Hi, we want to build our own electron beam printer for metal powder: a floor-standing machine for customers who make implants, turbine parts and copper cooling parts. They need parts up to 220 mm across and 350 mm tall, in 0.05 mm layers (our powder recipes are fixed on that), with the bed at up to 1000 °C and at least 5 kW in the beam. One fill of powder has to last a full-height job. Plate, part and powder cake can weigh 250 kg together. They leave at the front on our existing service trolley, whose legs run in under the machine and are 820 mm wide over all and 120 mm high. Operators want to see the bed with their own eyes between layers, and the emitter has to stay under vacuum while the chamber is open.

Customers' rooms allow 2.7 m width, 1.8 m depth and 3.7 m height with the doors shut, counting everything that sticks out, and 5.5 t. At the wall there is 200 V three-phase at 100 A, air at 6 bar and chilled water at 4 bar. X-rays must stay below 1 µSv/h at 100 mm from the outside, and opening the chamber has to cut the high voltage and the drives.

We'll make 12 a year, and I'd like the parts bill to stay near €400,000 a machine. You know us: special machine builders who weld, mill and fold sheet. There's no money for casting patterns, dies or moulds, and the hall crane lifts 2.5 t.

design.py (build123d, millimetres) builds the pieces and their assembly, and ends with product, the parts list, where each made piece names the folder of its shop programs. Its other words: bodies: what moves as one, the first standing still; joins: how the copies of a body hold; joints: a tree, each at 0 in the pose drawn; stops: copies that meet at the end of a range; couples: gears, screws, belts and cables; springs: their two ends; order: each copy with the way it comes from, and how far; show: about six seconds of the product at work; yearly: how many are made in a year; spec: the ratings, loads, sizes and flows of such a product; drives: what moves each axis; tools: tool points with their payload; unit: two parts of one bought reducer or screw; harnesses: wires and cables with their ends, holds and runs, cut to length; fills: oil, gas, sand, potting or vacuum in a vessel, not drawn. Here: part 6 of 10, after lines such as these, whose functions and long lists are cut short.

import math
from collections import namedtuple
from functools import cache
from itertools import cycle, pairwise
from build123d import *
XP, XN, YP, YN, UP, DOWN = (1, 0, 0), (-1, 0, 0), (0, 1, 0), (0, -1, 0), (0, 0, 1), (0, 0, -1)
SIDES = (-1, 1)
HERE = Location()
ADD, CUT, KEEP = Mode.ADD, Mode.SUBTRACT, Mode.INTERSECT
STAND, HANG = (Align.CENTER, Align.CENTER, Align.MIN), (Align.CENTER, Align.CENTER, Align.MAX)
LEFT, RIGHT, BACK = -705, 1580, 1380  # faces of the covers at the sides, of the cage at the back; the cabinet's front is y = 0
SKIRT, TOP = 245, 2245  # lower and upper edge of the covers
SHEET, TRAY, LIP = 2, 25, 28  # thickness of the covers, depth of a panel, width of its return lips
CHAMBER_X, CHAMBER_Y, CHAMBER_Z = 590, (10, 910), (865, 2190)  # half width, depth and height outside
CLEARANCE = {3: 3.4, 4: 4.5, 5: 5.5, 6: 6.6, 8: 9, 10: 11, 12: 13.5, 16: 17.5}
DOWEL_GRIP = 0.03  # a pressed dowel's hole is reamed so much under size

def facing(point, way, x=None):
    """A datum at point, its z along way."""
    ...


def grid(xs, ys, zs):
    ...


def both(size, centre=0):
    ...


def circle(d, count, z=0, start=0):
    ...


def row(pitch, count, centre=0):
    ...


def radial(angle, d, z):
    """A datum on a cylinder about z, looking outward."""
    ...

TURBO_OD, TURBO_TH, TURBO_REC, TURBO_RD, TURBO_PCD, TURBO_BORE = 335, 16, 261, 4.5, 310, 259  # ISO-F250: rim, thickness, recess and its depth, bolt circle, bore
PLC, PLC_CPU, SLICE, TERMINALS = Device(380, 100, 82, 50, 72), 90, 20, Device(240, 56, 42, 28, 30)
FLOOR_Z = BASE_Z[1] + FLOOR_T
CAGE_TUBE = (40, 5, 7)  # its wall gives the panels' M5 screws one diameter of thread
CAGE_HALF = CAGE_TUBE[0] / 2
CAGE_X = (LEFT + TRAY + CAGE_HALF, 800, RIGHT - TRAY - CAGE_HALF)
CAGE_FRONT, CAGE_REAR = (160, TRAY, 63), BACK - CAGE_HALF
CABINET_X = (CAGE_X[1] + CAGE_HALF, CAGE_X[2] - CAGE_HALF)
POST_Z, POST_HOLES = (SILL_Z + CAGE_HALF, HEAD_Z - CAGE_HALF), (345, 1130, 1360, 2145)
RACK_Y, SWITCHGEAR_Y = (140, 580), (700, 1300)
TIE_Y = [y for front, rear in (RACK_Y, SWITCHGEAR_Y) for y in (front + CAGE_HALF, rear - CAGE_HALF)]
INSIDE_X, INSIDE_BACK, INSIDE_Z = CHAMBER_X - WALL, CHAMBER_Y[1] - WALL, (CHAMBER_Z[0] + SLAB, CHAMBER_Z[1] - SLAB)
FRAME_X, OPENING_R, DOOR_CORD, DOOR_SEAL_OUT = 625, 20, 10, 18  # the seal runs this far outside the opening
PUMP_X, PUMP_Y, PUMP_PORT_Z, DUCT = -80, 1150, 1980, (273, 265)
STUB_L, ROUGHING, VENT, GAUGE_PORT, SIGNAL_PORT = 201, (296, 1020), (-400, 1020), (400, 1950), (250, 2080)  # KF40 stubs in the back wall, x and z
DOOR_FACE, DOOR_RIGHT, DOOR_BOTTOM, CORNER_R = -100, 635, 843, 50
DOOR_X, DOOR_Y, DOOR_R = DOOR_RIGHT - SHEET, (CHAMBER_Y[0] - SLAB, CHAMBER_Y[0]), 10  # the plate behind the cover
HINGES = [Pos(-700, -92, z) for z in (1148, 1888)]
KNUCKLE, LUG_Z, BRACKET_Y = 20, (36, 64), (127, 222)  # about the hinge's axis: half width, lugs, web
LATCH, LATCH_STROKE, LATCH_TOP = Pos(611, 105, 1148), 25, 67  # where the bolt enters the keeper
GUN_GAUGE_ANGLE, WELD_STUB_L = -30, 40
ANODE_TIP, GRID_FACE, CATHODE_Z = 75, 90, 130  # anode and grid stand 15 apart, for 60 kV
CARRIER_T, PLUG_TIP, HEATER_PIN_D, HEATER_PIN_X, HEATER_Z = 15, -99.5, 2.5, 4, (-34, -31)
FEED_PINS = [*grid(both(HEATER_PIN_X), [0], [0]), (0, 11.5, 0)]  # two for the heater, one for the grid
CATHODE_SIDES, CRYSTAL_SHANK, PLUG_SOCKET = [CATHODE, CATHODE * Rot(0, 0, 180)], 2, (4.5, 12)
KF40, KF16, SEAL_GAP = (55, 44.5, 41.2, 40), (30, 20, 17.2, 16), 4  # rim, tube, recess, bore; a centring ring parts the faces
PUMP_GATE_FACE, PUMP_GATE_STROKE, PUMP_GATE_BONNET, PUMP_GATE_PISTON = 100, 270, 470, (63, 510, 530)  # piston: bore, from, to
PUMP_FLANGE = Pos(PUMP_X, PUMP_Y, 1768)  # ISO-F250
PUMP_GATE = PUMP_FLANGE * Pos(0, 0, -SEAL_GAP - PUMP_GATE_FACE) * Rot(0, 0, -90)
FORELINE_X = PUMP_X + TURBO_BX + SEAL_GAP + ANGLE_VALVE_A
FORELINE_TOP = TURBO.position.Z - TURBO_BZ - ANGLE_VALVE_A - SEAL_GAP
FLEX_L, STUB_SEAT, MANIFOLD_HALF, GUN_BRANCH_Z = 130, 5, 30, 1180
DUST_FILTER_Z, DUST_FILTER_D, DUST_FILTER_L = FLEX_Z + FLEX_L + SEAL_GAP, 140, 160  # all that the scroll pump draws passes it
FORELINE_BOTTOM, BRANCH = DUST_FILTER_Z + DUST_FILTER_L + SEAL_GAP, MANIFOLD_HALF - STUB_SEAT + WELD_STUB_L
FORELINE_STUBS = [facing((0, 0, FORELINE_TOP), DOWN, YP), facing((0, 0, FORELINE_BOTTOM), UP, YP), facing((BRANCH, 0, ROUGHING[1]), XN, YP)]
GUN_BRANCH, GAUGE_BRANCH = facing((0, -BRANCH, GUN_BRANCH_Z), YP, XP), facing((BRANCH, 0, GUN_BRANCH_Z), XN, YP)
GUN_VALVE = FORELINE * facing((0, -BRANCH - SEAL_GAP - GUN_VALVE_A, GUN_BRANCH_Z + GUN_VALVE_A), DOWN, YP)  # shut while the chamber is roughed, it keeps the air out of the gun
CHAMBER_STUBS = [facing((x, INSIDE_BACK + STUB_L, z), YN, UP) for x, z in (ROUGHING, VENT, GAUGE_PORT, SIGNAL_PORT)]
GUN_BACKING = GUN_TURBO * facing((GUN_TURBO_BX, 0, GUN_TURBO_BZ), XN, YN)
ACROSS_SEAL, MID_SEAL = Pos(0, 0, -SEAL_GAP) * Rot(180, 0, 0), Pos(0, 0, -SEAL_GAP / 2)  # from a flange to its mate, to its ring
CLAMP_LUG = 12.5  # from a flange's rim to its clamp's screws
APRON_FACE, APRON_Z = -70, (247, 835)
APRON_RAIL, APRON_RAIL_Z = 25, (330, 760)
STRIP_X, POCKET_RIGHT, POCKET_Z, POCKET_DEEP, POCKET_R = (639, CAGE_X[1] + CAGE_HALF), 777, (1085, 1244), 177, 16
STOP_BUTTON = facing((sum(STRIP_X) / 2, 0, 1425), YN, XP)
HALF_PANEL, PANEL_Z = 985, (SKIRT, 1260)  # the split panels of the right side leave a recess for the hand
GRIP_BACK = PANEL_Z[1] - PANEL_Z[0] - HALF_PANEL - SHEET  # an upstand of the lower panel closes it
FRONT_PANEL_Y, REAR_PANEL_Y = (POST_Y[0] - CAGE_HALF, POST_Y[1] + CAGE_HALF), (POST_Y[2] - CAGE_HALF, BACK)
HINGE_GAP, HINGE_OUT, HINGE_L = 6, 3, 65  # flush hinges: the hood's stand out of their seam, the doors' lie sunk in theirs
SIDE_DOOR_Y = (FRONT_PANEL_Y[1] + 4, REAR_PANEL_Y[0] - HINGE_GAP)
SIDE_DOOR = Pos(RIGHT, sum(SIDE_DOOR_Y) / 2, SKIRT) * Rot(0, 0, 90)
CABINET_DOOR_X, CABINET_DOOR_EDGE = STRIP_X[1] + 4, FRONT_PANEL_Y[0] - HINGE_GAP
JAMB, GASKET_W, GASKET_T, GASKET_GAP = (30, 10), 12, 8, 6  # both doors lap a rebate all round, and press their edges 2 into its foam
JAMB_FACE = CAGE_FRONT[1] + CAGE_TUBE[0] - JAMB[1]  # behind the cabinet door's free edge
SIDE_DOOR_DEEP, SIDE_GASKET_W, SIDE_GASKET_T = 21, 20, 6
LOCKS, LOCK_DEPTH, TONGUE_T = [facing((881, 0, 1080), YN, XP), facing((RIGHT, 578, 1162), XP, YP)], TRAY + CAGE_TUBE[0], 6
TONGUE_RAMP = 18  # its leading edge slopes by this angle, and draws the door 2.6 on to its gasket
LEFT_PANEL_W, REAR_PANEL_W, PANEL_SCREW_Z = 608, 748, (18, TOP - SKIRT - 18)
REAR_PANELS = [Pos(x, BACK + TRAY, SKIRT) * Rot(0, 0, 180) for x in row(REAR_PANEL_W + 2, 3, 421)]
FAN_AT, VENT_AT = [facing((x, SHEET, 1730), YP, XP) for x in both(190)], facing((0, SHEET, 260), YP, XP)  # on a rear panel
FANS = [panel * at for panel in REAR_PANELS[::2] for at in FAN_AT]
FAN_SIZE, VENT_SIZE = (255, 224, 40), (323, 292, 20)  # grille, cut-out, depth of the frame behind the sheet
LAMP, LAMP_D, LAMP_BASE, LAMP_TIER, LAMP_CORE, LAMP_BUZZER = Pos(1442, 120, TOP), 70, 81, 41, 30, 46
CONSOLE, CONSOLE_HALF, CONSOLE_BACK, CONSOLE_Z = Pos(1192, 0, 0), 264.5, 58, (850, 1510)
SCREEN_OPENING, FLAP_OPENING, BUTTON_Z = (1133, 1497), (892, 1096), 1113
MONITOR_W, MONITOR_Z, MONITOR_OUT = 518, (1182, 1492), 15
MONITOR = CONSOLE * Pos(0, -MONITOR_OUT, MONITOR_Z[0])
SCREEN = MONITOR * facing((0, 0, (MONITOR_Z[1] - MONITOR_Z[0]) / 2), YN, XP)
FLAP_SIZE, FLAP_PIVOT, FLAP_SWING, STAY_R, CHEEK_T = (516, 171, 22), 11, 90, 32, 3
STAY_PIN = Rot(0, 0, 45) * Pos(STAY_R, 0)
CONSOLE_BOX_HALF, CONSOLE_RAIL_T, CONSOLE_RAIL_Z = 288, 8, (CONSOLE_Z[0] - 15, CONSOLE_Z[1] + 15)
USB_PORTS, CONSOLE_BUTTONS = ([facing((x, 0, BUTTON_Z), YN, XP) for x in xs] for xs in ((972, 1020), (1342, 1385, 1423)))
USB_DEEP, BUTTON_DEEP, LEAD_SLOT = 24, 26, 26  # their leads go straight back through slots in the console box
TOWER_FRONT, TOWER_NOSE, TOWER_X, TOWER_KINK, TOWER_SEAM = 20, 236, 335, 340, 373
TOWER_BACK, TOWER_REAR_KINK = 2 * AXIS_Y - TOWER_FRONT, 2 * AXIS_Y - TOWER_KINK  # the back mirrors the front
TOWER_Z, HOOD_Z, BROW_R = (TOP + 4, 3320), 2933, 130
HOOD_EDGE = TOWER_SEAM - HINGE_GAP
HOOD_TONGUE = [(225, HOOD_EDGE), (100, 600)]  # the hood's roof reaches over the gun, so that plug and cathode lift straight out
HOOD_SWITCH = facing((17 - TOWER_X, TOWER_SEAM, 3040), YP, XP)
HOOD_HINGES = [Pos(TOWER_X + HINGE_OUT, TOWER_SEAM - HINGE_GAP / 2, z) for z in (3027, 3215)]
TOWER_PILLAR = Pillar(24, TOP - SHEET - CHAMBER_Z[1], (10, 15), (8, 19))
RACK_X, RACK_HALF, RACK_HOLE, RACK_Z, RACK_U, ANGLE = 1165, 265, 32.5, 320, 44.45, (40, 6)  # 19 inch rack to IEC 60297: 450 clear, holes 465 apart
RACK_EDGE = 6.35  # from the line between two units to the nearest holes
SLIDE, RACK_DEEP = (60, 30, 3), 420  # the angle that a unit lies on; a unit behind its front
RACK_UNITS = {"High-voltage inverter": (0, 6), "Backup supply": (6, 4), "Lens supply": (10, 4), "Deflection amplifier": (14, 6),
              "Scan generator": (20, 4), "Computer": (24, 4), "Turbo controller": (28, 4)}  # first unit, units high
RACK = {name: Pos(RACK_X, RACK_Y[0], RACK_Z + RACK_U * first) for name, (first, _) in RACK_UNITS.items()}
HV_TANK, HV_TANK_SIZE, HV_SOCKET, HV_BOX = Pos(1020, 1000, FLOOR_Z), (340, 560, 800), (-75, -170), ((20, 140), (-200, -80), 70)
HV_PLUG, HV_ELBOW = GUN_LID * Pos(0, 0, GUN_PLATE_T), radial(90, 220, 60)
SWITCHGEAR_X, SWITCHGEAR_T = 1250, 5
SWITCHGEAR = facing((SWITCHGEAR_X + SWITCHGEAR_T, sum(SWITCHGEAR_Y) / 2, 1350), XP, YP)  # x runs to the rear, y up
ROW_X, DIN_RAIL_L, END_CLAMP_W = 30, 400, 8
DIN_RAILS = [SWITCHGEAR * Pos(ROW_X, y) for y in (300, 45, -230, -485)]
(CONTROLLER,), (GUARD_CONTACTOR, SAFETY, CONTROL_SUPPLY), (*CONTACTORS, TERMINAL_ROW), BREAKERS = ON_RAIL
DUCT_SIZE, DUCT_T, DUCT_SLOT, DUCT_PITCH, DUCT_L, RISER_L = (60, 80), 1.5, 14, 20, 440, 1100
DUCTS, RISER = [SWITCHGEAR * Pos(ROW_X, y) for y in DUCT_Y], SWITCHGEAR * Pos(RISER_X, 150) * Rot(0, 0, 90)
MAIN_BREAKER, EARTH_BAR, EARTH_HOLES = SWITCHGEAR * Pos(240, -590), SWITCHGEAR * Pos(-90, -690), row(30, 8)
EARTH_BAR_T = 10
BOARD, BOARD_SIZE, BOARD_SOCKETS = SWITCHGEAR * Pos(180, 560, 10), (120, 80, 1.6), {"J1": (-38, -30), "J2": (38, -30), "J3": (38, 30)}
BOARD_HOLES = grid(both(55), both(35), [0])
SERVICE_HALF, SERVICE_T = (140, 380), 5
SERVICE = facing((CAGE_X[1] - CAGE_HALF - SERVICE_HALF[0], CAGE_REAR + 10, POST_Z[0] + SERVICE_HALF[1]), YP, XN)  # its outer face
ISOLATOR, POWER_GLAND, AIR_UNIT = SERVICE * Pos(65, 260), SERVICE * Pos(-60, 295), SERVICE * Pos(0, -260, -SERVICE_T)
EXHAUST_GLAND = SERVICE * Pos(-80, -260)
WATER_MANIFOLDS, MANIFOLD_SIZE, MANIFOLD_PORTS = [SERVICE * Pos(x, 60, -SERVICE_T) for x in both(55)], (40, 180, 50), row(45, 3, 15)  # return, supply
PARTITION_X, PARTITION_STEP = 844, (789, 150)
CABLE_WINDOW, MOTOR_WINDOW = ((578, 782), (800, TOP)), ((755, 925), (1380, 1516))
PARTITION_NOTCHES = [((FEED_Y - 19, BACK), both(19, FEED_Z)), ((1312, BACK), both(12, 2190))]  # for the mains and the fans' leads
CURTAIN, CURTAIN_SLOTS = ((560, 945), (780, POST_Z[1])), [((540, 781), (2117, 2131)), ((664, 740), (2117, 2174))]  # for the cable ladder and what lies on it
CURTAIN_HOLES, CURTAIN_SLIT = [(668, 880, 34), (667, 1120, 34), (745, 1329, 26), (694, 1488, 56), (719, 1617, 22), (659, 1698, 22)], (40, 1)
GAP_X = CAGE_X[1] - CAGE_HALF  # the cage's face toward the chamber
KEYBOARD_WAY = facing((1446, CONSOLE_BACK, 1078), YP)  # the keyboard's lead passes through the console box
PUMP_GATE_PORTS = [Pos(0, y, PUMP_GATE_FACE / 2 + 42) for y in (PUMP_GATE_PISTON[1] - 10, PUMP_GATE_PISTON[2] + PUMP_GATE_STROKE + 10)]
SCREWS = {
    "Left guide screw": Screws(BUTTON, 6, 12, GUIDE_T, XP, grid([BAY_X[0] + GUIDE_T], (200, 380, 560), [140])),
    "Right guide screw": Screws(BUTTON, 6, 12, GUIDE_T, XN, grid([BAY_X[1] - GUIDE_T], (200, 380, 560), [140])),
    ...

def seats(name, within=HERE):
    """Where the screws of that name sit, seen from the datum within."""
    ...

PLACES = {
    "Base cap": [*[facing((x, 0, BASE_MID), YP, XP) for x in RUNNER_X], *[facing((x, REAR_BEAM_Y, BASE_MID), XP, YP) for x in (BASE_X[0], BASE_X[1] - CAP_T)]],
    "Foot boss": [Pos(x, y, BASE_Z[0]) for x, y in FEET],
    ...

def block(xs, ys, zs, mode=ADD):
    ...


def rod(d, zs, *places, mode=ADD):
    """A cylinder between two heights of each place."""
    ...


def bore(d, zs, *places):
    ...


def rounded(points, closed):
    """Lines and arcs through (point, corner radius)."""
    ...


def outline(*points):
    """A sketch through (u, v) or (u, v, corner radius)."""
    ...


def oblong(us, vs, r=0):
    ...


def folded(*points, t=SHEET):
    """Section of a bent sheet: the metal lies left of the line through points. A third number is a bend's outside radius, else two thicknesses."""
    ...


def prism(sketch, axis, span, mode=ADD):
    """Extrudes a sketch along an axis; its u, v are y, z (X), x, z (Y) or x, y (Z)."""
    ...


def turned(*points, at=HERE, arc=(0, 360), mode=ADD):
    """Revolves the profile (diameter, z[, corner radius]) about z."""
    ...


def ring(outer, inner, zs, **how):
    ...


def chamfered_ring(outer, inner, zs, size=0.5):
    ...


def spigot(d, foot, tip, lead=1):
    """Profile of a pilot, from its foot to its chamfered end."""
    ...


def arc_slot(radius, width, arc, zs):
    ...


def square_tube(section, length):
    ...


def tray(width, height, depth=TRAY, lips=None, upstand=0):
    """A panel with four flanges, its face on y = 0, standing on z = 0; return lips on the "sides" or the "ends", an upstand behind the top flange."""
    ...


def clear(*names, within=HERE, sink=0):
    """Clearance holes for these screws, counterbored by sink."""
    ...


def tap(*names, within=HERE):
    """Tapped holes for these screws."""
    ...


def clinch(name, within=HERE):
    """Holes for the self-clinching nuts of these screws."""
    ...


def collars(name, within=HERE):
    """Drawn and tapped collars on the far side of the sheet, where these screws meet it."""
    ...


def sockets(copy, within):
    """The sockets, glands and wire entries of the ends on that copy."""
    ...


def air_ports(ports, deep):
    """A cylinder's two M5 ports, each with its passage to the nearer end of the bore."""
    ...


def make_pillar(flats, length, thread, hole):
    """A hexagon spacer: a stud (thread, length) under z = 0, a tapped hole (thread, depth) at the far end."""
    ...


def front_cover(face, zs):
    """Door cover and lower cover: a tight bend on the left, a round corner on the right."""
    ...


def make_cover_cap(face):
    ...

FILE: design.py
def make_grid_cup():
    face = GRID_FACE - CATHODE_Z
    with BuildPart() as cup:
        turned((8, face), (76, face, 14), (76, 12, 4), (60, 12), (60, 3), (61, 3), (61, 0), (52, 0), (52, face + 8, 4), (20, face + 8), (20, face + 3.2), (8, face + 1))
    return cup.part


def make_plug_contacts():
    """Three sprung sockets: two for the heater, one for the grid."""
    with BuildPart() as contacts:
        rod(PLUG_SOCKET[0], (PLUG_TIP, PLUG_TIP + PLUG_SOCKET[1]), *FEED_PINS)
        bore(HEATER_PIN_D, (PLUG_TIP, PLUG_TIP + PLUG_SOCKET[1] - 2), *FEED_PINS)
    return contacts.part


def make_high_voltage_plug():
    with BuildPart() as plug:
        turned((0, PLUG_TIP), (29.6, PLUG_TIP), (59.5, 0), (170, 0), (170, 12), (80, 12), (80, 95, 12), (0, 95))  # silicone paste fills the gap round its cone
        turned((0, -110), (44, -110), (44, -62), (26, 0), (0, 0), at=HV_ELBOW)
        bore(PLUG_SOCKET[0], (PLUG_TIP, PLUG_TIP + PLUG_SOCKET[1]), *FEED_PINS)
        clear("Plug screw", within=HV_PLUG)
        sockets("High-voltage plug-1", HV_PLUG)
    return plug.part


# ======== Pumps and vacuum lines ========
def make_mitred_tube(length):
    with BuildPart() as tube:
        ring(*DUCT, (-DUCT[0], length))
        split(bisect_by=Plane((0, 0, 0), z_dir=(-1, 0, 1)))
    return tube.part


def make_pump_elbow():
    knee = (0, 0, PUMP_PORT_Z - PUMP_FLANGE.position.Z)
    tubes = [facing(knee, YN, DOWN) * make_mitred_tube(PUMP_Y - INSIDE_BACK), facing(knee, DOWN, YN) * make_mitred_tube(knee[2] - TURBO_TH)]
    with BuildPart() as elbow:
        ring(TURBO_OD, TURBO_BORE, (0, TURBO_TH))
        add(tubes)
        bore(TURBO_REC, (0, TURBO_RD))
        clear("Pump gate bolt", within=PUMP_FLANGE)
    return elbow.part


def make_centring_ring(recess, outer):
    with BuildPart() as centring:
        half = [(outer, SEAL_GAP / 2), (recess - 0.2, SEAL_GAP / 2), (recess - 3.4, 3.5), (recess - 4, 3.5)]  # its lips lead into the flanges
        turned(*half, *[(d, -z) for d, z in half[::-1]])
    return centring.part


def kf_end(size, length, at=HERE):
    """An ISO 2861 small flange on z = 0, with its tube."""
    rim, tube, recess, inside = size
    turned((inside, 2.5), (recess, 2.5), (recess, 0), (rim, 0), (rim, 2.95), (tube, 2.95 + (rim - tube) / 2 * math.tan(math.radians(15))), (tube, length), (inside, length), at=at)


def make_stub(size, length):
    with BuildPart() as stub:
        kf_end(size, length)
    return stub.part


def make_bellows_stub():
    """It gives 3 each way, and so lets the ring of pumping lines close; its rods are set when the clamps are tight."""
    with BuildPart() as stub:
        kf_end(KF40, STUB_L)
        for z in row(9, 10, 90):
            turned((KF40[1], z - 3), (56, z - 1), (56, z + 1), (KF40[1], z + 3))
        for z in (36, 140):
            prism(oblong(both(42), both(26), 16), "Z", (z, z + 4))
        rod(6, (30, 150), *grid(both(35), [0], [0]))
        bore(KF40[3], (0, STUB_L))
    return stub.part


def make_foreline_manifold():
    free = WELD_STUB_L - STUB_SEAT
    zs = (FORELINE_BOTTOM + free, FORELINE_TOP - free)
    with BuildPart() as manifold:
        block(both(MANIFOLD_HALF), both(MANIFOLD_HALF), zs)
        bore(KF40[3], zs)
        bore(KF40[1], (0, WELD_STUB_L), *FORELINE_STUBS, GAUGE_BRANCH)
        bore(KF40[3] - 2, (0, BRANCH), FORELINE_STUBS[2], GAUGE_BRANCH)
        bore(KF16[1], (0, WELD_STUB_L), GUN_BRANCH)
        bore(KF16[3], (0, BRANCH), GUN_BRANCH)
    return manifold.part


def make_foreline_hose():
    with BuildPart() as hose:
        kf_end(KF40, FLEX_L / 2)
        kf_end(KF40, FLEX_L / 2, facing((0, 0, FLEX_L), DOWN, XP))
        for z in row(12, 7, FLEX_L / 2):
            turned((KF40[1], z - 4), (54, z - 1), (54, z + 1), (KF40[1], z + 4))
    return hose.part


def make_dust_filter():
    """The air passes inward through the cartridge, and the powder falls into the bowl round it. A band clamp joins bowl and lid."""
    d, low, high = DUST_FILTER_D, 25, DUST_FILTER_L - 25
    with BuildPart() as trap:
        turned((0, low), (d, low, 8), (d, high, 8), (0, high))
        turned((d, high - 24), (d + 12, high - 21), (d + 12, high - 15), (d, high - 12))
        turned((0, low + 2), (d - 3, low + 2, 6), (d - 3, high - 2, 6), (0, high - 2), mode=CUT)
        bore(KF40[3], (low, high))
        kf_end(KF40, low)
        kf_end(KF40, low, facing((0, 0, DUST_FILTER_L), DOWN, XP))
        turned((60, low), (100, low), (100, high - 20), (0, high - 20), (0, high - 23), (60, high - 23))
        bore(20, (0, 30), *[radial(a, 50, low + 50) for a in range(0, 360, 90)])
    return trap.part


def make_gun_backing_hose():
    start, end = GUN_BACKING * ACROSS_SEAL, GUN_VALVE * ACROSS_SEAL
    a, b = (start * Pos(0, 0, 10)).position, (end * Pos(0, 0, 10)).position
    over, behind = CHAMBER_Z[1] + 27, CHAMBER_Y[1] + 56
    bends = [(a.Y, a.Z), (a.Y, over), (behind, over), (behind, b.Z + 270), (b.Y, b.Z + 90)]
    path = rounded([(a, 0), *[(Vector(FORELINE_X, y, z), 50) for y, z in bends], (b, 0)], closed=False)
    with BuildPart() as hose:
        with BuildSketch(Plane(a, z_dir=XP)):
            Circle(KF16[1] / 2)
            Circle(KF16[3] / 2, mode=CUT)
        sweep(path=path)
        kf_end(KF16, 10, start)
        kf_end(KF16, 10, end)
    return hose.part


def make_pump_gate_body():
    mid, (bore_d, start, end) = PUMP_GATE_FACE / 2, PUMP_GATE_PISTON
    axis, edge = facing((0, 0, mid), YP), -TURBO_BORE / 2
    with BuildPart() as body:
        rod(TURBO_OD, (0, PUMP_GATE_FACE))
        block(both(TURBO_OD / 2 + 2), (edge - 20, PUMP_GATE_BONNET), both(38, mid))
        block(both(TURBO_OD / 2 + 2), (PUMP_GATE_BONNET, PUMP_GATE_BONNET + 16), both(45, mid))
        rod(84, (PUMP_GATE_BONNET, end + PUMP_GATE_STROKE + 30), axis)
        block(both(10 - edge), (edge - 10, PUMP_GATE_BONNET - 10), both(30, mid), CUT)
        bore(TURBO_BORE, (0, PUMP_GATE_FACE))
        bore(16.1, (0, start), axis)
        bore(bore_d, (start, end + PUMP_GATE_STROKE), axis)
        for z in (0, PUMP_GATE_FACE):
            bore(TURBO_REC, both(TURBO_RD, z))
            bore(10, both(13, z), *circle(TURBO_PCD, 12, start=15))
        air_ports(PUMP_GATE_PORTS, 16)
        sockets("Pump gate body-1", PUMP_GATE)
    return body.part


def make_pump_gate():
    mid, (bore_d, start, end) = PUMP_GATE_FACE / 2, PUMP_GATE_PISTON
    with BuildPart() as gate:
        rod(TURBO_BORE + 14, both(29.9, mid))
        rod(16, (0, start), facing((0, 0, mid), YP))
        rod(bore_d - 0.1, (start, end), facing((0, 0, mid), YP))
    return gate.part


def make_signal_feedthrough():
    with BuildPart() as feedthrough:
        kf_end(KF40, 18)
        rod(KF40[1], (14, 18))
        rod(9, (18, 24), *circle(22, 4, start=45))
        block(both(11), both(3), (4, 14))  # ceramic with the four pins
        sockets("Signal feedthrough-1", CHAMBER_STUBS[3] * ACROSS_SEAL)
    return feedthrough.part


def make_clamp_half(size):
    rim, inside, slope = size[0], size[1] + 2.5, math.tan(math.radians(15))
    flank = [(d, SEAL_GAP / 2 + 2.96 + slope * (rim - d) / 2) for d in (inside - 1, rim + 2)]
    lug = rim / 2 + CLAMP_LUG
    with BuildPart() as half:
        rod(rim + 15, both(8))
        block(both(lug + 6), (0, 9), both(8))
        block(both(rim + 30), (-rim, 0.5), both(8), CUT)
        bore(inside, both(8))
        turned(*flank, *[(d, -z) for d, z in flank[::-1]], mode=CUT)
        bore(CLEARANCE[5], (0, 9), facing((lug, 0, 0), YP))
        bore(5, (0, 9), facing((-lug, 0, 0), YP))
    return half.part


# ======== Lower cover, jamb and centre strip ========
def make_apron_rail():
    with BuildPart() as rail:
        block((LEFT + SHEET, DOOR_X), (-APRON_RAIL, 0), both(APRON_RAIL / 2))
        clear("Apron rail screw", within=PLACES["Apron rail"][0])
        tap("Lower cover right screw", "Lower cover left screw", within=PLACES["Apron rail"][0])
    return rail.part


def make_lower_cover():
    with BuildPart() as cover:
        front_cover(APRON_FACE, APRON_Z)
        clear("Lower cover right screw", "Lower cover left screw")
    return cover.part


def make_lower_cover_cap():
    return make_cover_cap(APRON_FACE)


def make_hinge_jamb():
    front = CHAMBER_Y[0] + 2
    with BuildPart() as jamb:
        prism(folded((CAGE_X[0] + 15, CAGE_FRONT[0]), (LEFT, CAGE_FRONT[0]), (LEFT, front), (-FRAME_X - 2, front)), "Z", (SKIRT, TOP - SHEET))
        with Locations(*HINGES):
            block((-KNUCKLE, 2 * KNUCKLE), (0, BRACKET_Y[1] + 2), both(LUG_Z[1] + 2), CUT)
        collars("Jamb screw")
    return jamb.part


def make_centre_strip():
    left, right = STRIP_X
    with BuildPart() as strip:
        prism(folded((left, TRAY), (left, 0), (right, 0), (right, TRAY), (right - LIP, TRAY)), "Z", (SKIRT, TOP))
        prism(oblong((left - 30, POCKET_RIGHT), POCKET_Z, POCKET_R), "Y", (0, TRAY), CUT)
        block((left, left + 2 * SHEET), (0, TRAY), (POCKET_Z[0] - SHEET, POCKET_Z[1] + SHEET), CUT)
        bore(22.5, (-SHEET, 0), STOP_BUTTON)  # 22 mm device hole
        collars("Strip screw")
    return strip.part


def make_pocket():
    left, right = STRIP_X[0], POCKET_RIGHT + SHEET
    with BuildPart() as pocket:
        prism(folded((right, POCKET_DEEP), (left, POCKET_DEEP), (left, 0)), "Z", (POCKET_Z[0] - SHEET, POCKET_Z[1] + SHEET))
        prism(oblong(both(18, LATCH.position.Y + 3), both(18, LATCH.position.Z), 2), "X", both(5, left), CUT)  # the latch is seen and freed through it
    return pocket.part


def make_pocket_liner():
    left, right, back = STRIP_X[0] + SHEET, POCKET_RIGHT + SHEET, POCKET_DEEP - SHEET
    low, high = POCKET_Z[0] - SHEET, POCKET_Z[1] + SHEET
    with BuildPart() as liner:
        prism(folded((left, low), (right, low, POCKET_R + SHEET), (right, high, POCKET_R + SHEET), (left, high)), "Y", (SHEET, back))
        block(both(SHEET, left), both(SHEET, back), (low, high), CUT)  # clears the pocket's bend
    return liner.part


def make_stop_guard():
    with BuildPart() as guard:
        turned((22.3, 0), (80, 0), (86, 38), (78, 38), (72, 3), (22.3, 3))
        prism(outline((-24, 40), (-15, 16, 5), (15, 16, 5), (24, 40)), "X", both(50), CUT)
    return guard.part


def make_stop_button():
    with BuildPart() as button:
        turned((0, -16), (22, -16), (22, 3), (30, 3), (30, 20), (42, 22), (42, 33, 4), (0, 35))
    return button.part


def make_stop_contacts():
    with BuildPart() as contacts:
        prism(oblong(both(15), both(21), 3), "Z", (-48, -SHEET))
        bore(22, (-18, 0))
        sockets("Stop contacts-1", STOP_BUTTON)
    return contacts.part


# ======== Panels and tops ========
def make_side_panel(ys, place, upstand=0):
    with BuildPart() as panel:
        tray(ys[1] - ys[0], HALF_PANEL, lips="sides", upstand=upstand)
        collars("Side panel screw", within=place)
        clear("Panel hinge screw", within=place)
    return panel.part


def make_front_side_panel():
    return make_side_panel(FRONT_PANEL_Y, PLACES["Front side panel"][0])


def make_rear_side_panel():
    return make_side_panel(REAR_PANEL_Y, PLACES["Rear side panel"][0])


def make_front_grip_panel():
    return make_side_panel(FRONT_PANEL_Y, PLACES["Front grip panel"][0], GRIP_BACK)


def make_rear_grip_panel():
    return make_side_panel(REAR_PANEL_Y, PLACES["Rear grip panel"][0], GRIP_BACK)


def screwed_panel(width, screws, height=TOP - SKIRT, depth=TRAY, lips="ends"):
    """A panel whose screws are reached through its face."""
    tray(width, height, depth, lips)
    clear(screws, within=SCREWS[screws].at[0])
    bore(12, (0, SHEET), *[facing((x, 0, z), YP) for x, _, z in SCREWS[screws].points])


def make_left_panel():
    with BuildPart() as panel:
        screwed_panel(LEFT_PANEL_W, "Left panel screw")
    return panel.part


def make_rear_panel():
    with BuildPart() as panel:
        screwed_panel(REAR_PANEL_W, "Rear panel screw")
        for (_, side, _), places in ((FAN_SIZE, FAN_AT), (VENT_SIZE, [VENT_AT])):
            with Locations(*places):
                Box(side, side, SHEET, align=HANG, mode=CUT)
    return panel.part


def make_service_panel():
    x, _, z = (REAR_PANELS[1].inverse() * SERVICE).position
    with BuildPart() as panel:
        screwed_panel(REAR_PANEL_W, "Rear panel screw")
        prism(oblong(both(SERVICE_HALF[0] - 25, x), both(SERVICE_HALF[1] - 45, z), 12), "Y", (0, SHEET), CUT)
    return panel.part

def filter_frame(grille, side, deep):
    """A louvred grille before the sheet and the frame of its mat behind it; four barbed arms catch behind the cut-out."""
    half, face = side / 2 - 0.2, -SHEET - 16
    prism(oblong(both(grille / 2), both(grille / 2), 8), "Z", (face, -SHEET))
    block(both(half), both(half), (-SHEET, deep))
    block(both(half - 2), both(half - 2), (face, deep), CUT)
    with Locations(*grid([0], row(20, side // 20 - 1), [face + 8])):
        Box(side, 1.5, 16, rotation=(35, 0, 0))
    for s in SIDES:
        for y in both(side / 4):
            prism(outline((half * s, 0), ((half + 0.9) * s, 0), (half * s, 6)), "Y", both(8, y))
            for slit in both(8.5, y):
                block(both(3, half * s), both(0.5, slit), (-SHEET, deep - 3), CUT)
            block(both(3, half * s), both(8, y), (-SHEET, 0.5 - SHEET), CUT)


def make_fan():
    _, side, deep = FAN_SIZE
    half = side / 2 - 0.2
    with BuildPart() as fan:
        filter_frame(*FAN_SIZE)
        block(both(half), both(half), (deep - 2, deep))
        block((80, 100), (-half, 8 - half), (18, deep))  # terminal box
        rod(200, (deep, 100))
        bore(194, (deep - 2, 100))
        rod(80, (deep + 5, 100))
        block(both(98), both(5), (96, 100))  # the motor's strut
        with Locations((0, 0, 68)):
            with PolarLocations(64, 7):
                Box(58, 2, 44, rotation=(40, 0, 0))
        sockets("Fan-1", FANS[0])
    return fan.part


def make_air_filter():
    with BuildPart() as outlet:
        filter_frame(*VENT_SIZE)
    return outlet.part


def tower_plan(inset=0):
    half = [(TOWER_NOSE - 0.75 * inset, TOWER_FRONT + inset), (TOWER_X - inset, TOWER_KINK), (TOWER_X - inset, TOWER_REAR_KINK), (TOWER_NOSE - 0.75 * inset, TOWER_BACK - inset)]
    return outline(*[(x, y, 2 * SHEET) for x, y in half], *[(-x, y, 2 * SHEET) for x, y in half[::-1]])


def make_chamber_top():
    front, right, tongue = CHAMBER_Y[0] + 2, CAGE_X[1] - 1, (STRIP_X[0] + 5, STRIP_X[1] - LIP - 2)
    edge = [(LEFT, front), (STRIP_X[0] - 2, front), (STRIP_X[0] - 2, TRAY + 1), (tongue[0], TRAY + 1), (tongue[0], 3), (tongue[1], 3), (tongue[1], TRAY + 1), (right, TRAY + 1)]
    with BuildPart() as top:
        prism(outline(*edge, (right, BACK), (LEFT + TRAY, BACK), (LEFT + TRAY, CAGE_FRONT[0]), (LEFT, CAGE_FRONT[0])), "Z", (TOP - SHEET, TOP))
        prism(tower_plan(48), "Z", (TOP - SHEET, TOP), CUT)
        clear("Chamber top screw", "Tower screw")
    return top.part


def make_lintel():
    with BuildPart() as lintel:
        prism(folded((TRAY, 0), (0, 0), (0, CHAMBER_Z[1] + 4 - TOP)), "X", both(FRAME_X))
    return lintel.part


def make_cabinet_top():
    with BuildPart() as top:
        block((CAGE_X[1] + 1, RIGHT - TRAY), (CAGE_FRONT[2] + 2, BACK), (TOP - SHEET, TOP))
        bore(16, (-SHEET, 0), LAMP)
        clear("Cabinet top screw", "Lamp screw")
    return top.part


def make_lamp_base():
    """Foot, the core that carries the diodes, and the buzzer on top."""
    d, top = LAMP_D - 2, LAMP_BASE + 3 * LAMP_TIER
    with BuildPart() as base:
        turned((0, 0), (d, 0), (d, LAMP_BASE), (LAMP_CORE, LAMP_BASE), (LAMP_CORE, top), *spigot(d, top, top + LAMP_BUZZER, 0.5), (0, top + LAMP_BUZZER))
        tap("Lamp screw", within=LAMP)
        rod(12, (-8, 0))  # grommet of its lead
    return base.part


def make_lamp_tier():
    with BuildPart() as tier:
        chamfered_ring(LAMP_D, LAMP_CORE, (0, LAMP_TIER))
    return tier.part


# ======== Cabinet doors ========
def make_cabinet_door():
    with BuildPart() as door:
        prism(folded((CABINET_DOOR_X, JAMB_FACE - GASKET_GAP), (CABINET_DOOR_X, 0), (RIGHT, 0, CORNER_R), (RIGHT, CABINET_DOOR_EDGE)), "Z", (SKIRT, TOP))
        for zs in (SCREEN_OPENING, FLAP_OPENING):
            prism(oblong(both(CONSOLE_HALF, CONSOLE.position.X), zs, 2), "Y", (0, SHEET), CUT)
        with Locations(*USB_PORTS):
            Box(18, 15, 2 * SHEET, mode=CUT)
        bore(16, (-SHEET, 0), *CONSOLE_BUTTONS[:2])
        bore(6, (-SHEET, 0), CONSOLE_BUTTONS[2])
        bore(22.5, (-SHEET, 0), LOCKS[0])
    return door.part


def make_cabinet_door_cap():
    left, right, edge = CABINET_DOOR_X + SHEET, RIGHT - SHEET, CABINET_DOOR_EDGE - SHEET
    sill, step, jamb = CAGE_FRONT[2] - GASKET_GAP, CABINET_X[0] + GASKET_W + 1, JAMB_FACE - GASKET_GAP
    with BuildPart() as cap:
        prism(outline((left, SHEET, SHEET), (right, SHEET, CORNER_R - SHEET), (right, edge), (right - 15, edge), (right - 20, sill),
                      (step, sill), (step, jamb), (left, jamb)), "Z", (0, SHEET))
    return cap.part


def make_hinge_strip():
    with BuildPart() as strip:
        prism(folded((RIGHT - SHEET, CABINET_DOOR_EDGE), (RIGHT - 40, CABINET_DOOR_EDGE), (RIGHT - 40, CABINET_DOOR_EDGE - 15)), "Z", (SKIRT + SHEET, TOP - SHEET))
    return strip.part


def make_side_door():
    """The edges of its four flanges press into the gasket."""
    with BuildPart() as door:
        tray(SIDE_DOOR_Y[1] - SIDE_DOOR_Y[0], TOP - SKIRT, SIDE_DOOR_DEEP)
        bore(22.5, (-SHEET, 0), SIDE_DOOR.inverse() * LOCKS[1])
    return door.part


def make_door_jamb():
    with BuildPart() as jamb:
        Box(*JAMB, POST_Z[1] - POST_Z[0], align=STAND)
    return jamb.part


def make_side_door_gasket():
    (front, rear), xs = SIDE_DOOR_Y, (RIGHT - TRAY, RIGHT - TRAY + SIDE_GASKET_T)
    with BuildPart() as gasket:
        for inset, mode in ((0, ADD), (SIDE_GASKET_W, CUT)):
            block(xs, (front - SHEET + inset, rear + SHEET - inset), (SKIRT - SHEET + inset, TOP - inset), mode)
    return gasket.part


def make_cabinet_door_gasket():
    """It lies on the cross rails and the hinge post, and steps forward on to the jamb."""
    lock_side, hinge_side, ys = CABINET_X[0], RIGHT - TRAY - 3, (CAGE_FRONT[2] - GASKET_T, CAGE_FRONT[2])
    with BuildPart() as gasket:
        for zs in ((SKIRT, POST_Z[0]), (POST_Z[1], TOP)):
            block((lock_side, hinge_side), ys, zs)
        block((hinge_side - GASKET_W, hinge_side), ys, (SKIRT, TOP))
        block((lock_side, lock_side + GASKET_W), (JAMB_FACE - GASKET_T, JAMB_FACE), (SKIRT, TOP))
    return gasket.part


def make_fixed_leaf():
    """Its two thick wings are tapped; the moving leaf lies between them."""
    with BuildPart() as leaf:
        rod(3.5, both(HINGE_L / 2))
        for zs in ((-HINGE_L / 2, -16), (16, HINGE_L / 2)):
            rod(5.9, zs)
            block((-20, -1), (0.5, HINGE_GAP / 2), zs)
            block((-20, -6), (-2, HINGE_GAP / 2), zs)
        tap("Tower hinge screw", within=HOOD_HINGES[0])
    return leaf.part


def make_moving_leaf():
    with BuildPart() as leaf:
        rod(5.9, (-16, 15.8))
        block((-15, -1), (-HINGE_GAP / 2, -0.5), (-16, 15.8))
        bore(3.6, both(HINGE_L))
    return leaf.part


def make_lock_body():
    with BuildPart() as body:
        prism(oblong(both(14.5), (-87, 21), 3), "Z", (0, 5))
        prism(oblong(both(10), (-82, -16), 2), "Z", (5, 7))  # pull grip
        rod(22, (1 - LOCK_DEPTH, 0))
        bore(14.1, (-LOCK_DEPTH, 5))
        ring(19, 13, (-50.2, -39.8), arc=(0, 180), mode=CUT)  # a quarter turn for the barrel's dog
    return body.part


def make_lock_barrel():
    with BuildPart() as barrel:
        turned((0, -LOCK_DEPTH), (14, -LOCK_DEPTH), (14, 5.1), (17, 5.1), (16, 8), (0, 8))
        ring(18.8, 13, (-50, -40), arc=(0, 90))
        block(both(4), both(4), (0.2 - LOCK_DEPTH - TONGUE_T, -LOCK_DEPTH))
        block(both(1), both(4), (0, 8), CUT)  # keyhole
        bore(5, (-LOCK_DEPTH - TONGUE_T, 14 - LOCK_DEPTH))
    return barrel.part


def make_lock_tongue():
    with BuildPart() as tongue:
        prism(oblong((-78, 13), both(13), 8), "Z", (-TONGUE_T, 0))
        split(bisect_by=Plane(Pos(0, 5) * Rot(-TONGUE_RAMP, 0, 0)), keep=Keep.BOTTOM)
        block(both(4.05), both(4.05), (-TONGUE_T, 0), CUT)
    return tongue.part


# ======== Console ========
def make_console_rail():
    with BuildPart() as rail:
        prism(oblong(both(CONSOLE_BOX_HALF), both(12.5), 2), "Y", (0, CONSOLE_RAIL_T))
        tap("Console screw", within=PLACES["Console rail"][0])
    return rail.part


def make_console_box():
    (low, high), half, front, back = CONSOLE_Z, CONSOLE_BOX_HALF, CONSOLE_RAIL_T + 2 * SHEET, CONSOLE_BACK + SHEET
    with BuildPart() as box:
        prism(folded((front, low - TRAY), (front, low), (back, low), (back, high), (front, high), (front, high + TRAY)), "X", both(half - 2 * SHEET))
        prism(folded((half, back - TRAY), (half, back), (-half, back), (-half, back - TRAY)), "Z", (low + 2 * SHEET, high - 2 * SHEET))  # these flanges carry the open flap
        bore(40, (0, SHEET), facing((150, CONSOLE_BACK, 1300), YP))  # way for the monitor's cables
        bore(28, (0, SHEET), CONSOLE.inverse() * KEYBOARD_WAY)
        for devices in (USB_PORTS, CONSOLE_BUTTONS):
            left, *_, right = (at.position.X - CONSOLE.position.X for at in devices)
            prism(oblong((left - LEAD_SLOT, right + LEAD_SLOT), both(LEAD_SLOT / 2, BUTTON_Z), 6), "Y", (CONSOLE_BACK, back), CUT)
        clear("Console screw", "Monitor housing screw", "Monitor screw", "Pivot block screw", within=CONSOLE)
    return box.part


def make_monitor_housing():
    high = MONITOR_Z[1] - MONITOR_Z[0]
    with BuildPart() as housing:
        tray(MONITOR_W, high, MONITOR_OUT + CONSOLE_BACK, lips="sides")
        block(both(221), (0, SHEET), both(127, high / 2), CUT)
        clinch("Monitor housing screw", within=MONITOR)
        clear("Monitor grip screw", within=MONITOR)
    return housing.part


def make_monitor_grip():
    x = MONITOR_W / 2
    with BuildPart() as grip:
        prism(outline((-x, 0), (-x, -20, 8), (x, -20, 8), (x, 0)), "Y", (0, 22))
        tap("Monitor grip screw", within=MONITOR)
    return grip.part


def make_monitor():
    with BuildPart() as monitor:
        prism(oblong(both(231), both(137), 8), "Z", (0, 3))
        block(both(221), both(127), (-42, 0))
        prism(oblong(both(62), both(62), 6), "Z", (-MONITOR_OUT - CONSOLE_BACK, -42))  # VESA 100 boss
        block(both(213.5), both(117.5), (0, 3), CUT)
        tap("Monitor screw", within=SCREEN)
        sockets("Monitor-1", SCREEN)
    return monitor.part


def make_screen():
    with BuildPart() as screen:
        block(both(212), both(116), (0, 2))
    return screen.part


def make_usb_socket():
    with BuildPart() as socket:
        prism(oblong(both(11), both(9), 1.5), "Z", (0, 1.5))
        block(both(9), both(7.5), (-USB_DEEP, 0))
        block(both(2.6), both(6.2), (-9, 1.5), CUT)
        for s in SIDES:  # barbed arms catch behind the sheet
            prism(outline((9 * s, -SHEET), (9.6 * s, -SHEET), (9 * s, -7)), "Y", both(7.5))
            prism(outline((7 * s, 0), (9 * s, 0), (9 * s, -1), (8 * s, -1), (8 * s, -18), (7 * s, -18)), "Y", both(7.5), CUT)
    return socket.part


def make_panel_button(d):
    with BuildPart() as button:
        turned((0, -BUTTON_DEEP), (d, -BUTTON_DEEP), (d, 0), (d + 3, 0), (d + 3, 0.2 * d), (d - 1, 0.2 * d), (d - 1, 0.4 * d, 1), (0, 0.4 * d))
    return button.part


def make_flap():
    with BuildPart() as flap:
        tray(*FLAP_SIZE)
    return flap.part


def make_flap_cheek():
    """The ends of its slot stop the flap shut and level."""
    zs = both(CHEEK_T / 2)
    with BuildPart() as cheek:
        ring(2 * STAY_R + 18, 10, zs, arc=(-62, 62))
        rod(20, zs)
        bore(6.1, zs)
        arc_slot(STAY_R, 6.1, (45 - FLAP_SWING, 45), zs)
    return cheek.part


def make_pivot_block():
    with BuildPart() as pivot:
        block((-8, CONSOLE_BACK - FLAP_PIVOT), (-20, 52), both(10))
        bore(6 - DOWEL_GRIP, both(10), HERE, STAY_PIN)
        tap("Pivot block screw", within=PLACES["Pivot block"][0])
    return pivot.part


def make_keyboard():
    with BuildPart() as keyboard:
        prism(oblong(both(200), both(62), 6), "Z", (0, 11))
        with Locations((-48, 0, 11)):
            with GridLocations(19, 21, 15, 5):
                Box(16, 17, 3, align=STAND)
        prism(oblong((108, 190), both(40), 4), "Z", (10, 11), CUT)
    return keyboard.part


# ======== Tower ========
def make_tower_foot():
    with BuildPart() as foot:
        prism(tower_plan(), "Z", (TOP, TOWER_Z[0]))
        prism(tower_plan(48), "Z", (TOP, TOWER_Z[0]), CUT)
        clear("Tower screw")
    return foot.part


def make_tower_pillar():
    return make_pillar(*TOWER_PILLAR)


def make_tower_post():
    with BuildPart() as post:
        square_tube(CAGE_TUBE, TOWER_Z[1] - SHEET - TOWER_Z[0])
        bore(4, (0, CAGE_TUBE[0]), facing((0, 0, 60), YN))  # vent for welding
    return post.part


def make_tower_side():
    with BuildPart() as side:
        prism(folded((36 - TOWER_NOSE, TOWER_BACK), (-TOWER_NOSE, TOWER_BACK), (-TOWER_X, TOWER_REAR_KINK), (-TOWER_X, TOWER_SEAM), (30 - TOWER_X, TOWER_SEAM)),
              "Z", (TOWER_Z[0], TOWER_Z[1] - SHEET))
        clear("Tower front screw")
        clinch("Tower back screw")
    return side.part


def make_tower_left_side():
    blank = make_tower_side()
    with BuildPart() as side:
        add(blank)
        bore(12.5, (0, SHEET), HOOD_SWITCH)
        clear("Hood switch screw")
    return side.part


def make_tower_right_side():
    blank = mirror(make_tower_side(), Plane.YZ)
    with BuildPart() as side:
        add(blank)
        clear("Tower hinge screw")
    return side.part


def hood_tongue(gap=0):
    (root, front), (tip, back) = HOOD_TONGUE
    return outline((-root - 2 * gap, front), (root + 2 * gap, front), (tip + gap, back + gap, 20), (-tip - gap, back + gap, 20))


def make_tower_top():
    with BuildPart() as top:
        prism(tower_plan(), "Z", (-SHEET, 0))
        block(both(TOWER_X), (0, TOWER_SEAM), (-SHEET, 0), CUT)
        prism(hood_tongue(HINGE_GAP / 2), "Z", (-SHEET, 0), CUT)
    return top.part


def make_tower_back():
    with BuildPart() as back:
        with BuildSketch(Plane.XZ.offset(-TOWER_BACK)):
            with Locations((0, sum(TOWER_Z) / 2)):
                RectangleRounded(2 * TOWER_NOSE - 12, TOWER_Z[1] - TOWER_Z[0] - 8, 4)
            with Locations((0, 3150)):
                with GridLocations(110, 12, 3, 8):
                    SlotOverall(92, 6, mode=CUT)
        extrude(amount=-SHEET)
        clear("Tower back screw")
    return back.part


def make_tower_front():
    half = [(TOWER_NOSE, TOWER_FRONT), (TOWER_X, TOWER_KINK), (TOWER_X, TOWER_SEAM), (TOWER_X - 30, TOWER_SEAM)]
    with BuildPart() as front:
        prism(folded(*[(-x, y) for x, y in half[::-1]], *half), "Z", (TOWER_Z[0], HOOD_Z - 5))
        clinch("Tower front screw")
    return front.part


def hood_profile():
    return [(HOOD_EDGE, TOWER_Z[1]), (TOWER_FRONT, TOWER_Z[1], BROW_R), (TOWER_FRONT, HOOD_Z)]


def make_hood_brow():
    inset = SHEET + 0.1  # it lies between the hood's sides
    half = [(TOWER_NOSE - inset, TOWER_FRONT), (TOWER_X - inset, TOWER_KINK), (TOWER_X - inset, HOOD_EDGE)]
    with BuildPart() as form:
        prism(outline(*hood_profile(), (HOOD_EDGE, HOOD_Z)), "X", both(TOWER_X))
        prism(outline(*half, *[(-x, y) for x, y in half[::-1]]), "Z", (HOOD_Z, TOWER_Z[1]), KEEP)
    with BuildPart() as brow:
        thicken([face for face in form.faces() if face.normal_at().dot(Vector(0, -1, 1)) > 0.9], amount=-SHEET)
        prism(hood_tongue(), "Z", (TOWER_Z[1] - SHEET, TOWER_Z[1]))
    return brow.part


def make_hood_left_side():
    with BuildPart() as side:
        prism(folded((30 - TOWER_X, HOOD_EDGE), (-TOWER_X, HOOD_EDGE), (-TOWER_X, TOWER_KINK), (-TOWER_NOSE, TOWER_FRONT)), "Z", (HOOD_Z, TOWER_Z[1]))
        prism(outline(*hood_profile(), (HOOD_EDGE, HOOD_Z)), "X", both(TOWER_X), KEEP)
        splay = side.faces().filter_by(lambda face: face.normal_at().X < 0).sort_by(SortBy.AREA)[-1]
        block(both(TOWER_X), (0, TOWER_KINK - 20), (HOOD_Z, TOWER_Z[1]), CUT)
        extrude(splay, amount=-SHEET)  # its edges are square to the sheet
        block(both(TOWER_X), (HOOD_EDGE - 2 * SHEET, HOOD_EDGE), (TOWER_Z[1] - 3, TOWER_Z[1]), CUT)  # the flange passes under the brow
    return side.part


def make_hood_right_side():
    return mirror(make_hood_left_side(), Plane.YZ)


def make_hood_switch():
    """Its nose looks through the tower's flange at the hood's."""
    with BuildPart() as switch:
        rod(12, (1.5 - HINGE_GAP, SHEET))
        block(both(8), both(18), (SHEET, 40))
        tap("Hood switch screw", within=HOOD_SWITCH)
        sockets("Hood switch-1", HOOD_SWITCH)
    return switch.part


def make_partition():
    """It keeps powder and water from the electrics. Its front is stepped round the centre strip's screws."""
    (step_x, step_y), rear, leaf = PARTITION_STEP, CAGE_REAR - CAGE_HALF, both(2 * SHEET, PARTITION_X)
    with BuildPart() as wall:
        prism(folded((step_x, CAGE_FRONT[1] + CAGE_TUBE[0]), (step_x, step_y), (PARTITION_X, step_y), (PARTITION_X, rear), (CABINET_X[0] - CAGE_TUBE[2], rear)), "Z", (FLOOR_Z, TOP - SHEET))
        for zs in ((FLOOR_Z, POST_Z[0]), (POST_Z[1], TOP)):
            block((GAP_X, CABINET_X[0]), (0, BACK), zs, CUT)
        for y in TIE_Y:
            block(CABINET_X, both(CAGE_HALF + 0.5, y), (POST_Z[1], TOP), CUT)
        for opening in (CABLE_WINDOW, MOTOR_WINDOW, *PARTITION_NOTCHES):
            prism(oblong(*opening, 1), "X", leaf, CUT)
    return wall.part


def make_cable_curtain():
    """It closes the partition's windows; a slit across each hole lets the cable's plug through."""
    with BuildPart() as curtain:
        prism(oblong(*CURTAIN, 5), "X", (0, SHEET))
        for ys, zs in CURTAIN_SLOTS:
            block((0, SHEET), ys, zs, CUT)
        for y, z, d in CURTAIN_HOLES:
            bore(d, (0, SHEET), facing((0, y, z), XP))
            block((0, SHEET), both(CURTAIN_SLIT[1] / 2, y), both((d + CURTAIN_SLIT[0]) / 2, z), CUT)
    return curtain.part


# ======== Rack, switchgear and services ========
def make_rack_angle():
    leg, t = ANGLE
    heights = [z for u in range(1, 40, 2) for z in both(RACK_EDGE, RACK_Z - FLOOR_Z + RACK_U * u)]
    with BuildPart() as angle:
        prism(outline((0, 0), (leg, 0), (leg, t), (t, t), (t, leg), (0, leg)), "Z", (0, POST_Z[1] - FLOOR_Z))
        bore(6, (0, t), *[facing((RACK_HOLE, 0, z), YP) for z in heights], *[facing((0, RACK_HOLE, z), XP) for z in heights])
    return angle.part


def make_rack_slide():
    wide, high, t = SLIDE
    with BuildPart() as slide:
        prism(outline((0, 0), (wide, 0), (wide, t), (t, t), (t, high), (0, high)), "Y", both((RACK_Y[1] - RACK_Y[0]) / 2 - 10))
    return slide.part


def make_rack_unit(name):
    high = RACK_UNITS[name][1] * RACK_U
    with BuildPart() as unit:
        block(both(241.3), (-3, 0), (0.4, high - 0.4))
        block(both(220), (0, RACK_DEEP), (4, high - 4))
        for x in both(205):
            prism(folded((-3, high - 30), (-35, high - 30), (-35, 30), (-3, 30), t=6), "X", both(5, x))  # handles
        with Locations(*grid([-70], [-3], row(14, 8, high / 2))):
            Box(200, 4, 6, mode=CUT)
        block((70, 170), (-3, -2), both(20, high / 2), CUT)
        bore(7, (0, 3), *[facing(p, YN) for p in grid(both(RACK_HALF - RACK_HOLE), [0], both(high / 2 - RACK_U + RACK_EDGE, high / 2))])
        sockets(f"{name}-1", RACK[name])
    return unit.part


def make_high_voltage_tank():
    x, y, high = HV_TANK_SIZE[0] / 2, HV_TANK_SIZE[1] / 2, HV_TANK_SIZE[2]
    with BuildPart() as tank:
        prism(oblong(both(x), both(y + 40), 10), "Z", (0, 11))
        prism(oblong(both(x - 10), both(y), 20), "Z", (11, high - 12))
        prism(oblong(both(x), both(y + 10), 25), "Z", (high - 12, high))
        turned((0, 0), (110, 0), (110, 40), (60, 40), (60, 95), (26, 150), (0, 150), at=Pos(*HV_SOCKET, high))  # socket, with the cable's straight plug
        block(*HV_BOX[:2], (high, high + HV_BOX[2]))
        rod(20, (-6, 0), facing((x - 4, -195, 250), XP))  # earth boss
        prism(folded((-y, 440), (-y - 12, 440), (-y - 12, 480), (-y, 480)), "X", both(10, 60))  # bridge for a cable tie
        clear("High-voltage tank screw", within=HV_TANK)
        sockets("High-voltage tank-1", HV_TANK)
    return tank.part


def make_mounting_plate():
    with BuildPart() as plate:
        prism(oblong(both((SWITCHGEAR_Y[1] - SWITCHGEAR_Y[0]) / 2), both(750), 5), "Z", (-SWITCHGEAR_T, 0))
        bore(3, (-SWITCHGEAR_T, 0), *[SWITCHGEAR.inverse() * at for at in PLACES["Board standoff"]])
        bore(CLEARANCE[8], (-EARTH_BAR_T - SWITCHGEAR_T, 0), *seats("Earth feed screw", SWITCHGEAR))  # room for its tip
        clear("Mounting plate screw", within=SWITCHGEAR)
        tap("DIN rail screw", "Duct screw", "Riser screw", "Servo drive screw", "Main breaker screw", "Earth bar screw", within=SWITCHGEAR)
    return plate.part


def make_din_rail():
    half = [(13.5, 0), (13.5, 6.5), (17.5, 6.5), (17.5, 7.5), (12.5, 7.5), (12.5, 1)]
    with BuildPart() as rail:
        prism(outline(*half, *[(-y, z) for y, z in half[::-1]]), "X", both(DIN_RAIL_L / 2))
        clear("DIN rail screw", within=DIN_RAILS[0])
    return rail.part


def slotted_channel(length, gaps):
    """A duct's floor and fingers; the fingers are broken out at the gaps (x, width)."""
    half, high = DUCT_SIZE[0] / 2, DUCT_SIZE[1]
    prism(folded((-half, high), (-half, 0), (half, 0), (half, high), t=DUCT_T), "X", both(length / 2))
    with Locations(*grid(row(DUCT_PITCH, length // DUCT_PITCH), [0], [8])):
        Box(DUCT_SLOT, 2 * half, high, align=STAND, mode=CUT)
    for x, wide in gaps:
        block(both(wide / 2, x), both(half), (8, high), CUT)


def make_wiring_duct():
    with BuildPart() as duct:
        slotted_channel(DUCT_L, [(-ROW_X - DUCT_PITCH / 2, DUCT_PITCH + DUCT_SLOT)])  # the inverter's cable takes two slots
        clear("Duct screw", within=DUCTS[0])
    return duct.part


def make_riser_duct():
    junctions = [(RISER.inverse() * at).position.X for at in DUCTS]
    with BuildPart() as duct:
        slotted_channel(RISER_L, [(x, DUCT_SIZE[0] + DUCT_PITCH / 2) for x in junctions])
        clear("Riser screw", within=RISER)
    return duct.part


def make_duct_cover(length):
    half, high = DUCT_SIZE[0] / 2, DUCT_SIZE[1]
    edge = [(half, high + DUCT_T), (half, high), (half - DUCT_T, high), (half - DUCT_T, high - 4), (half - 2 * DUCT_T, high - 4), (half - 2 * DUCT_T, high)]
    with BuildPart() as cover:
        prism(outline(*edge, *[(-y, z) for y, z in edge[::-1]]), "X", both(length / 2))
    return cover.part


def rail_foot(width):
    """Lips for a 35 x 7.5 rail to EN 60715."""
    block(both(width / 2), both(16), (0, 5.5), CUT)
    block(both(width / 2), both(17.55), (4.45, 5.5), CUT)


def rail_case(device):
    side = [(device.high / 2, 0), (device.high / 2, device.shoulder), (device.nose / 2, device.shoulder), (device.nose / 2, device.deep, 2)]
    prism(outline(*side, *[(-p[0], *p[1:]) for p in side[::-1]]), "X", both(device.wide / 2))
    rail_foot(device.wide)


def make_end_clamp():
    with BuildPart() as clamp:
        prism(outline((-24, 0), (24, 0), (24, 20), (10, 32), (-10, 32), (-24, 20)), "X", both(END_CLAMP_W / 2))
        rail_foot(END_CLAMP_W)
    return clamp.part


def make_terminal_row():
    with BuildPart() as terminals:
        rail_case(TERMINALS)
        bore(4, (TERMINALS.shoulder - 5, TERMINALS.shoulder), *grid(row(8, 29), both(21), [0]))  # wells of the screws
        sockets("Terminal row-1", TERMINAL_ROW)
    return terminals.part


def make_earth_bar():
    with BuildPart() as bar:
        Box(300, 25, EARTH_BAR_T, align=STAND)
        tap("Earth lug screw", "Earth feed screw", within=EARTH_BAR)
        clear("Earth bar screw", within=EARTH_BAR)
    return bar.part


def make_interlock_board():
    with BuildPart() as board:
        prism(oblong(both(BOARD_SIZE[0] / 2), both(BOARD_SIZE[1] / 2), 2), "Z", (0, BOARD_SIZE[2]))
        bore(3.2, (0, BOARD_SIZE[2]), *BOARD_HOLES)
    return board.part


def make_service_plate():
    zs = (-SERVICE_T, SERVICE_T)
    with BuildPart() as plate:
        block(both(SERVICE_HALF[0]), both(SERVICE_HALF[1]), (-SERVICE_T, 0))
        bore(12, zs, SERVICE.inverse() * ISOLATOR)
        bore(50, zs, *[SERVICE.inverse() * at for at in (POWER_GLAND, EXHAUST_GLAND)])
        bore(32, zs, *[SERVICE.inverse() * at for at in (*WATER_MANIFOLDS, AIR_UNIT)])
        clear("Isolator screw", "Water manifold screw", "Air unit screw", "Valve island screw", within=SERVICE)
    return plate.part
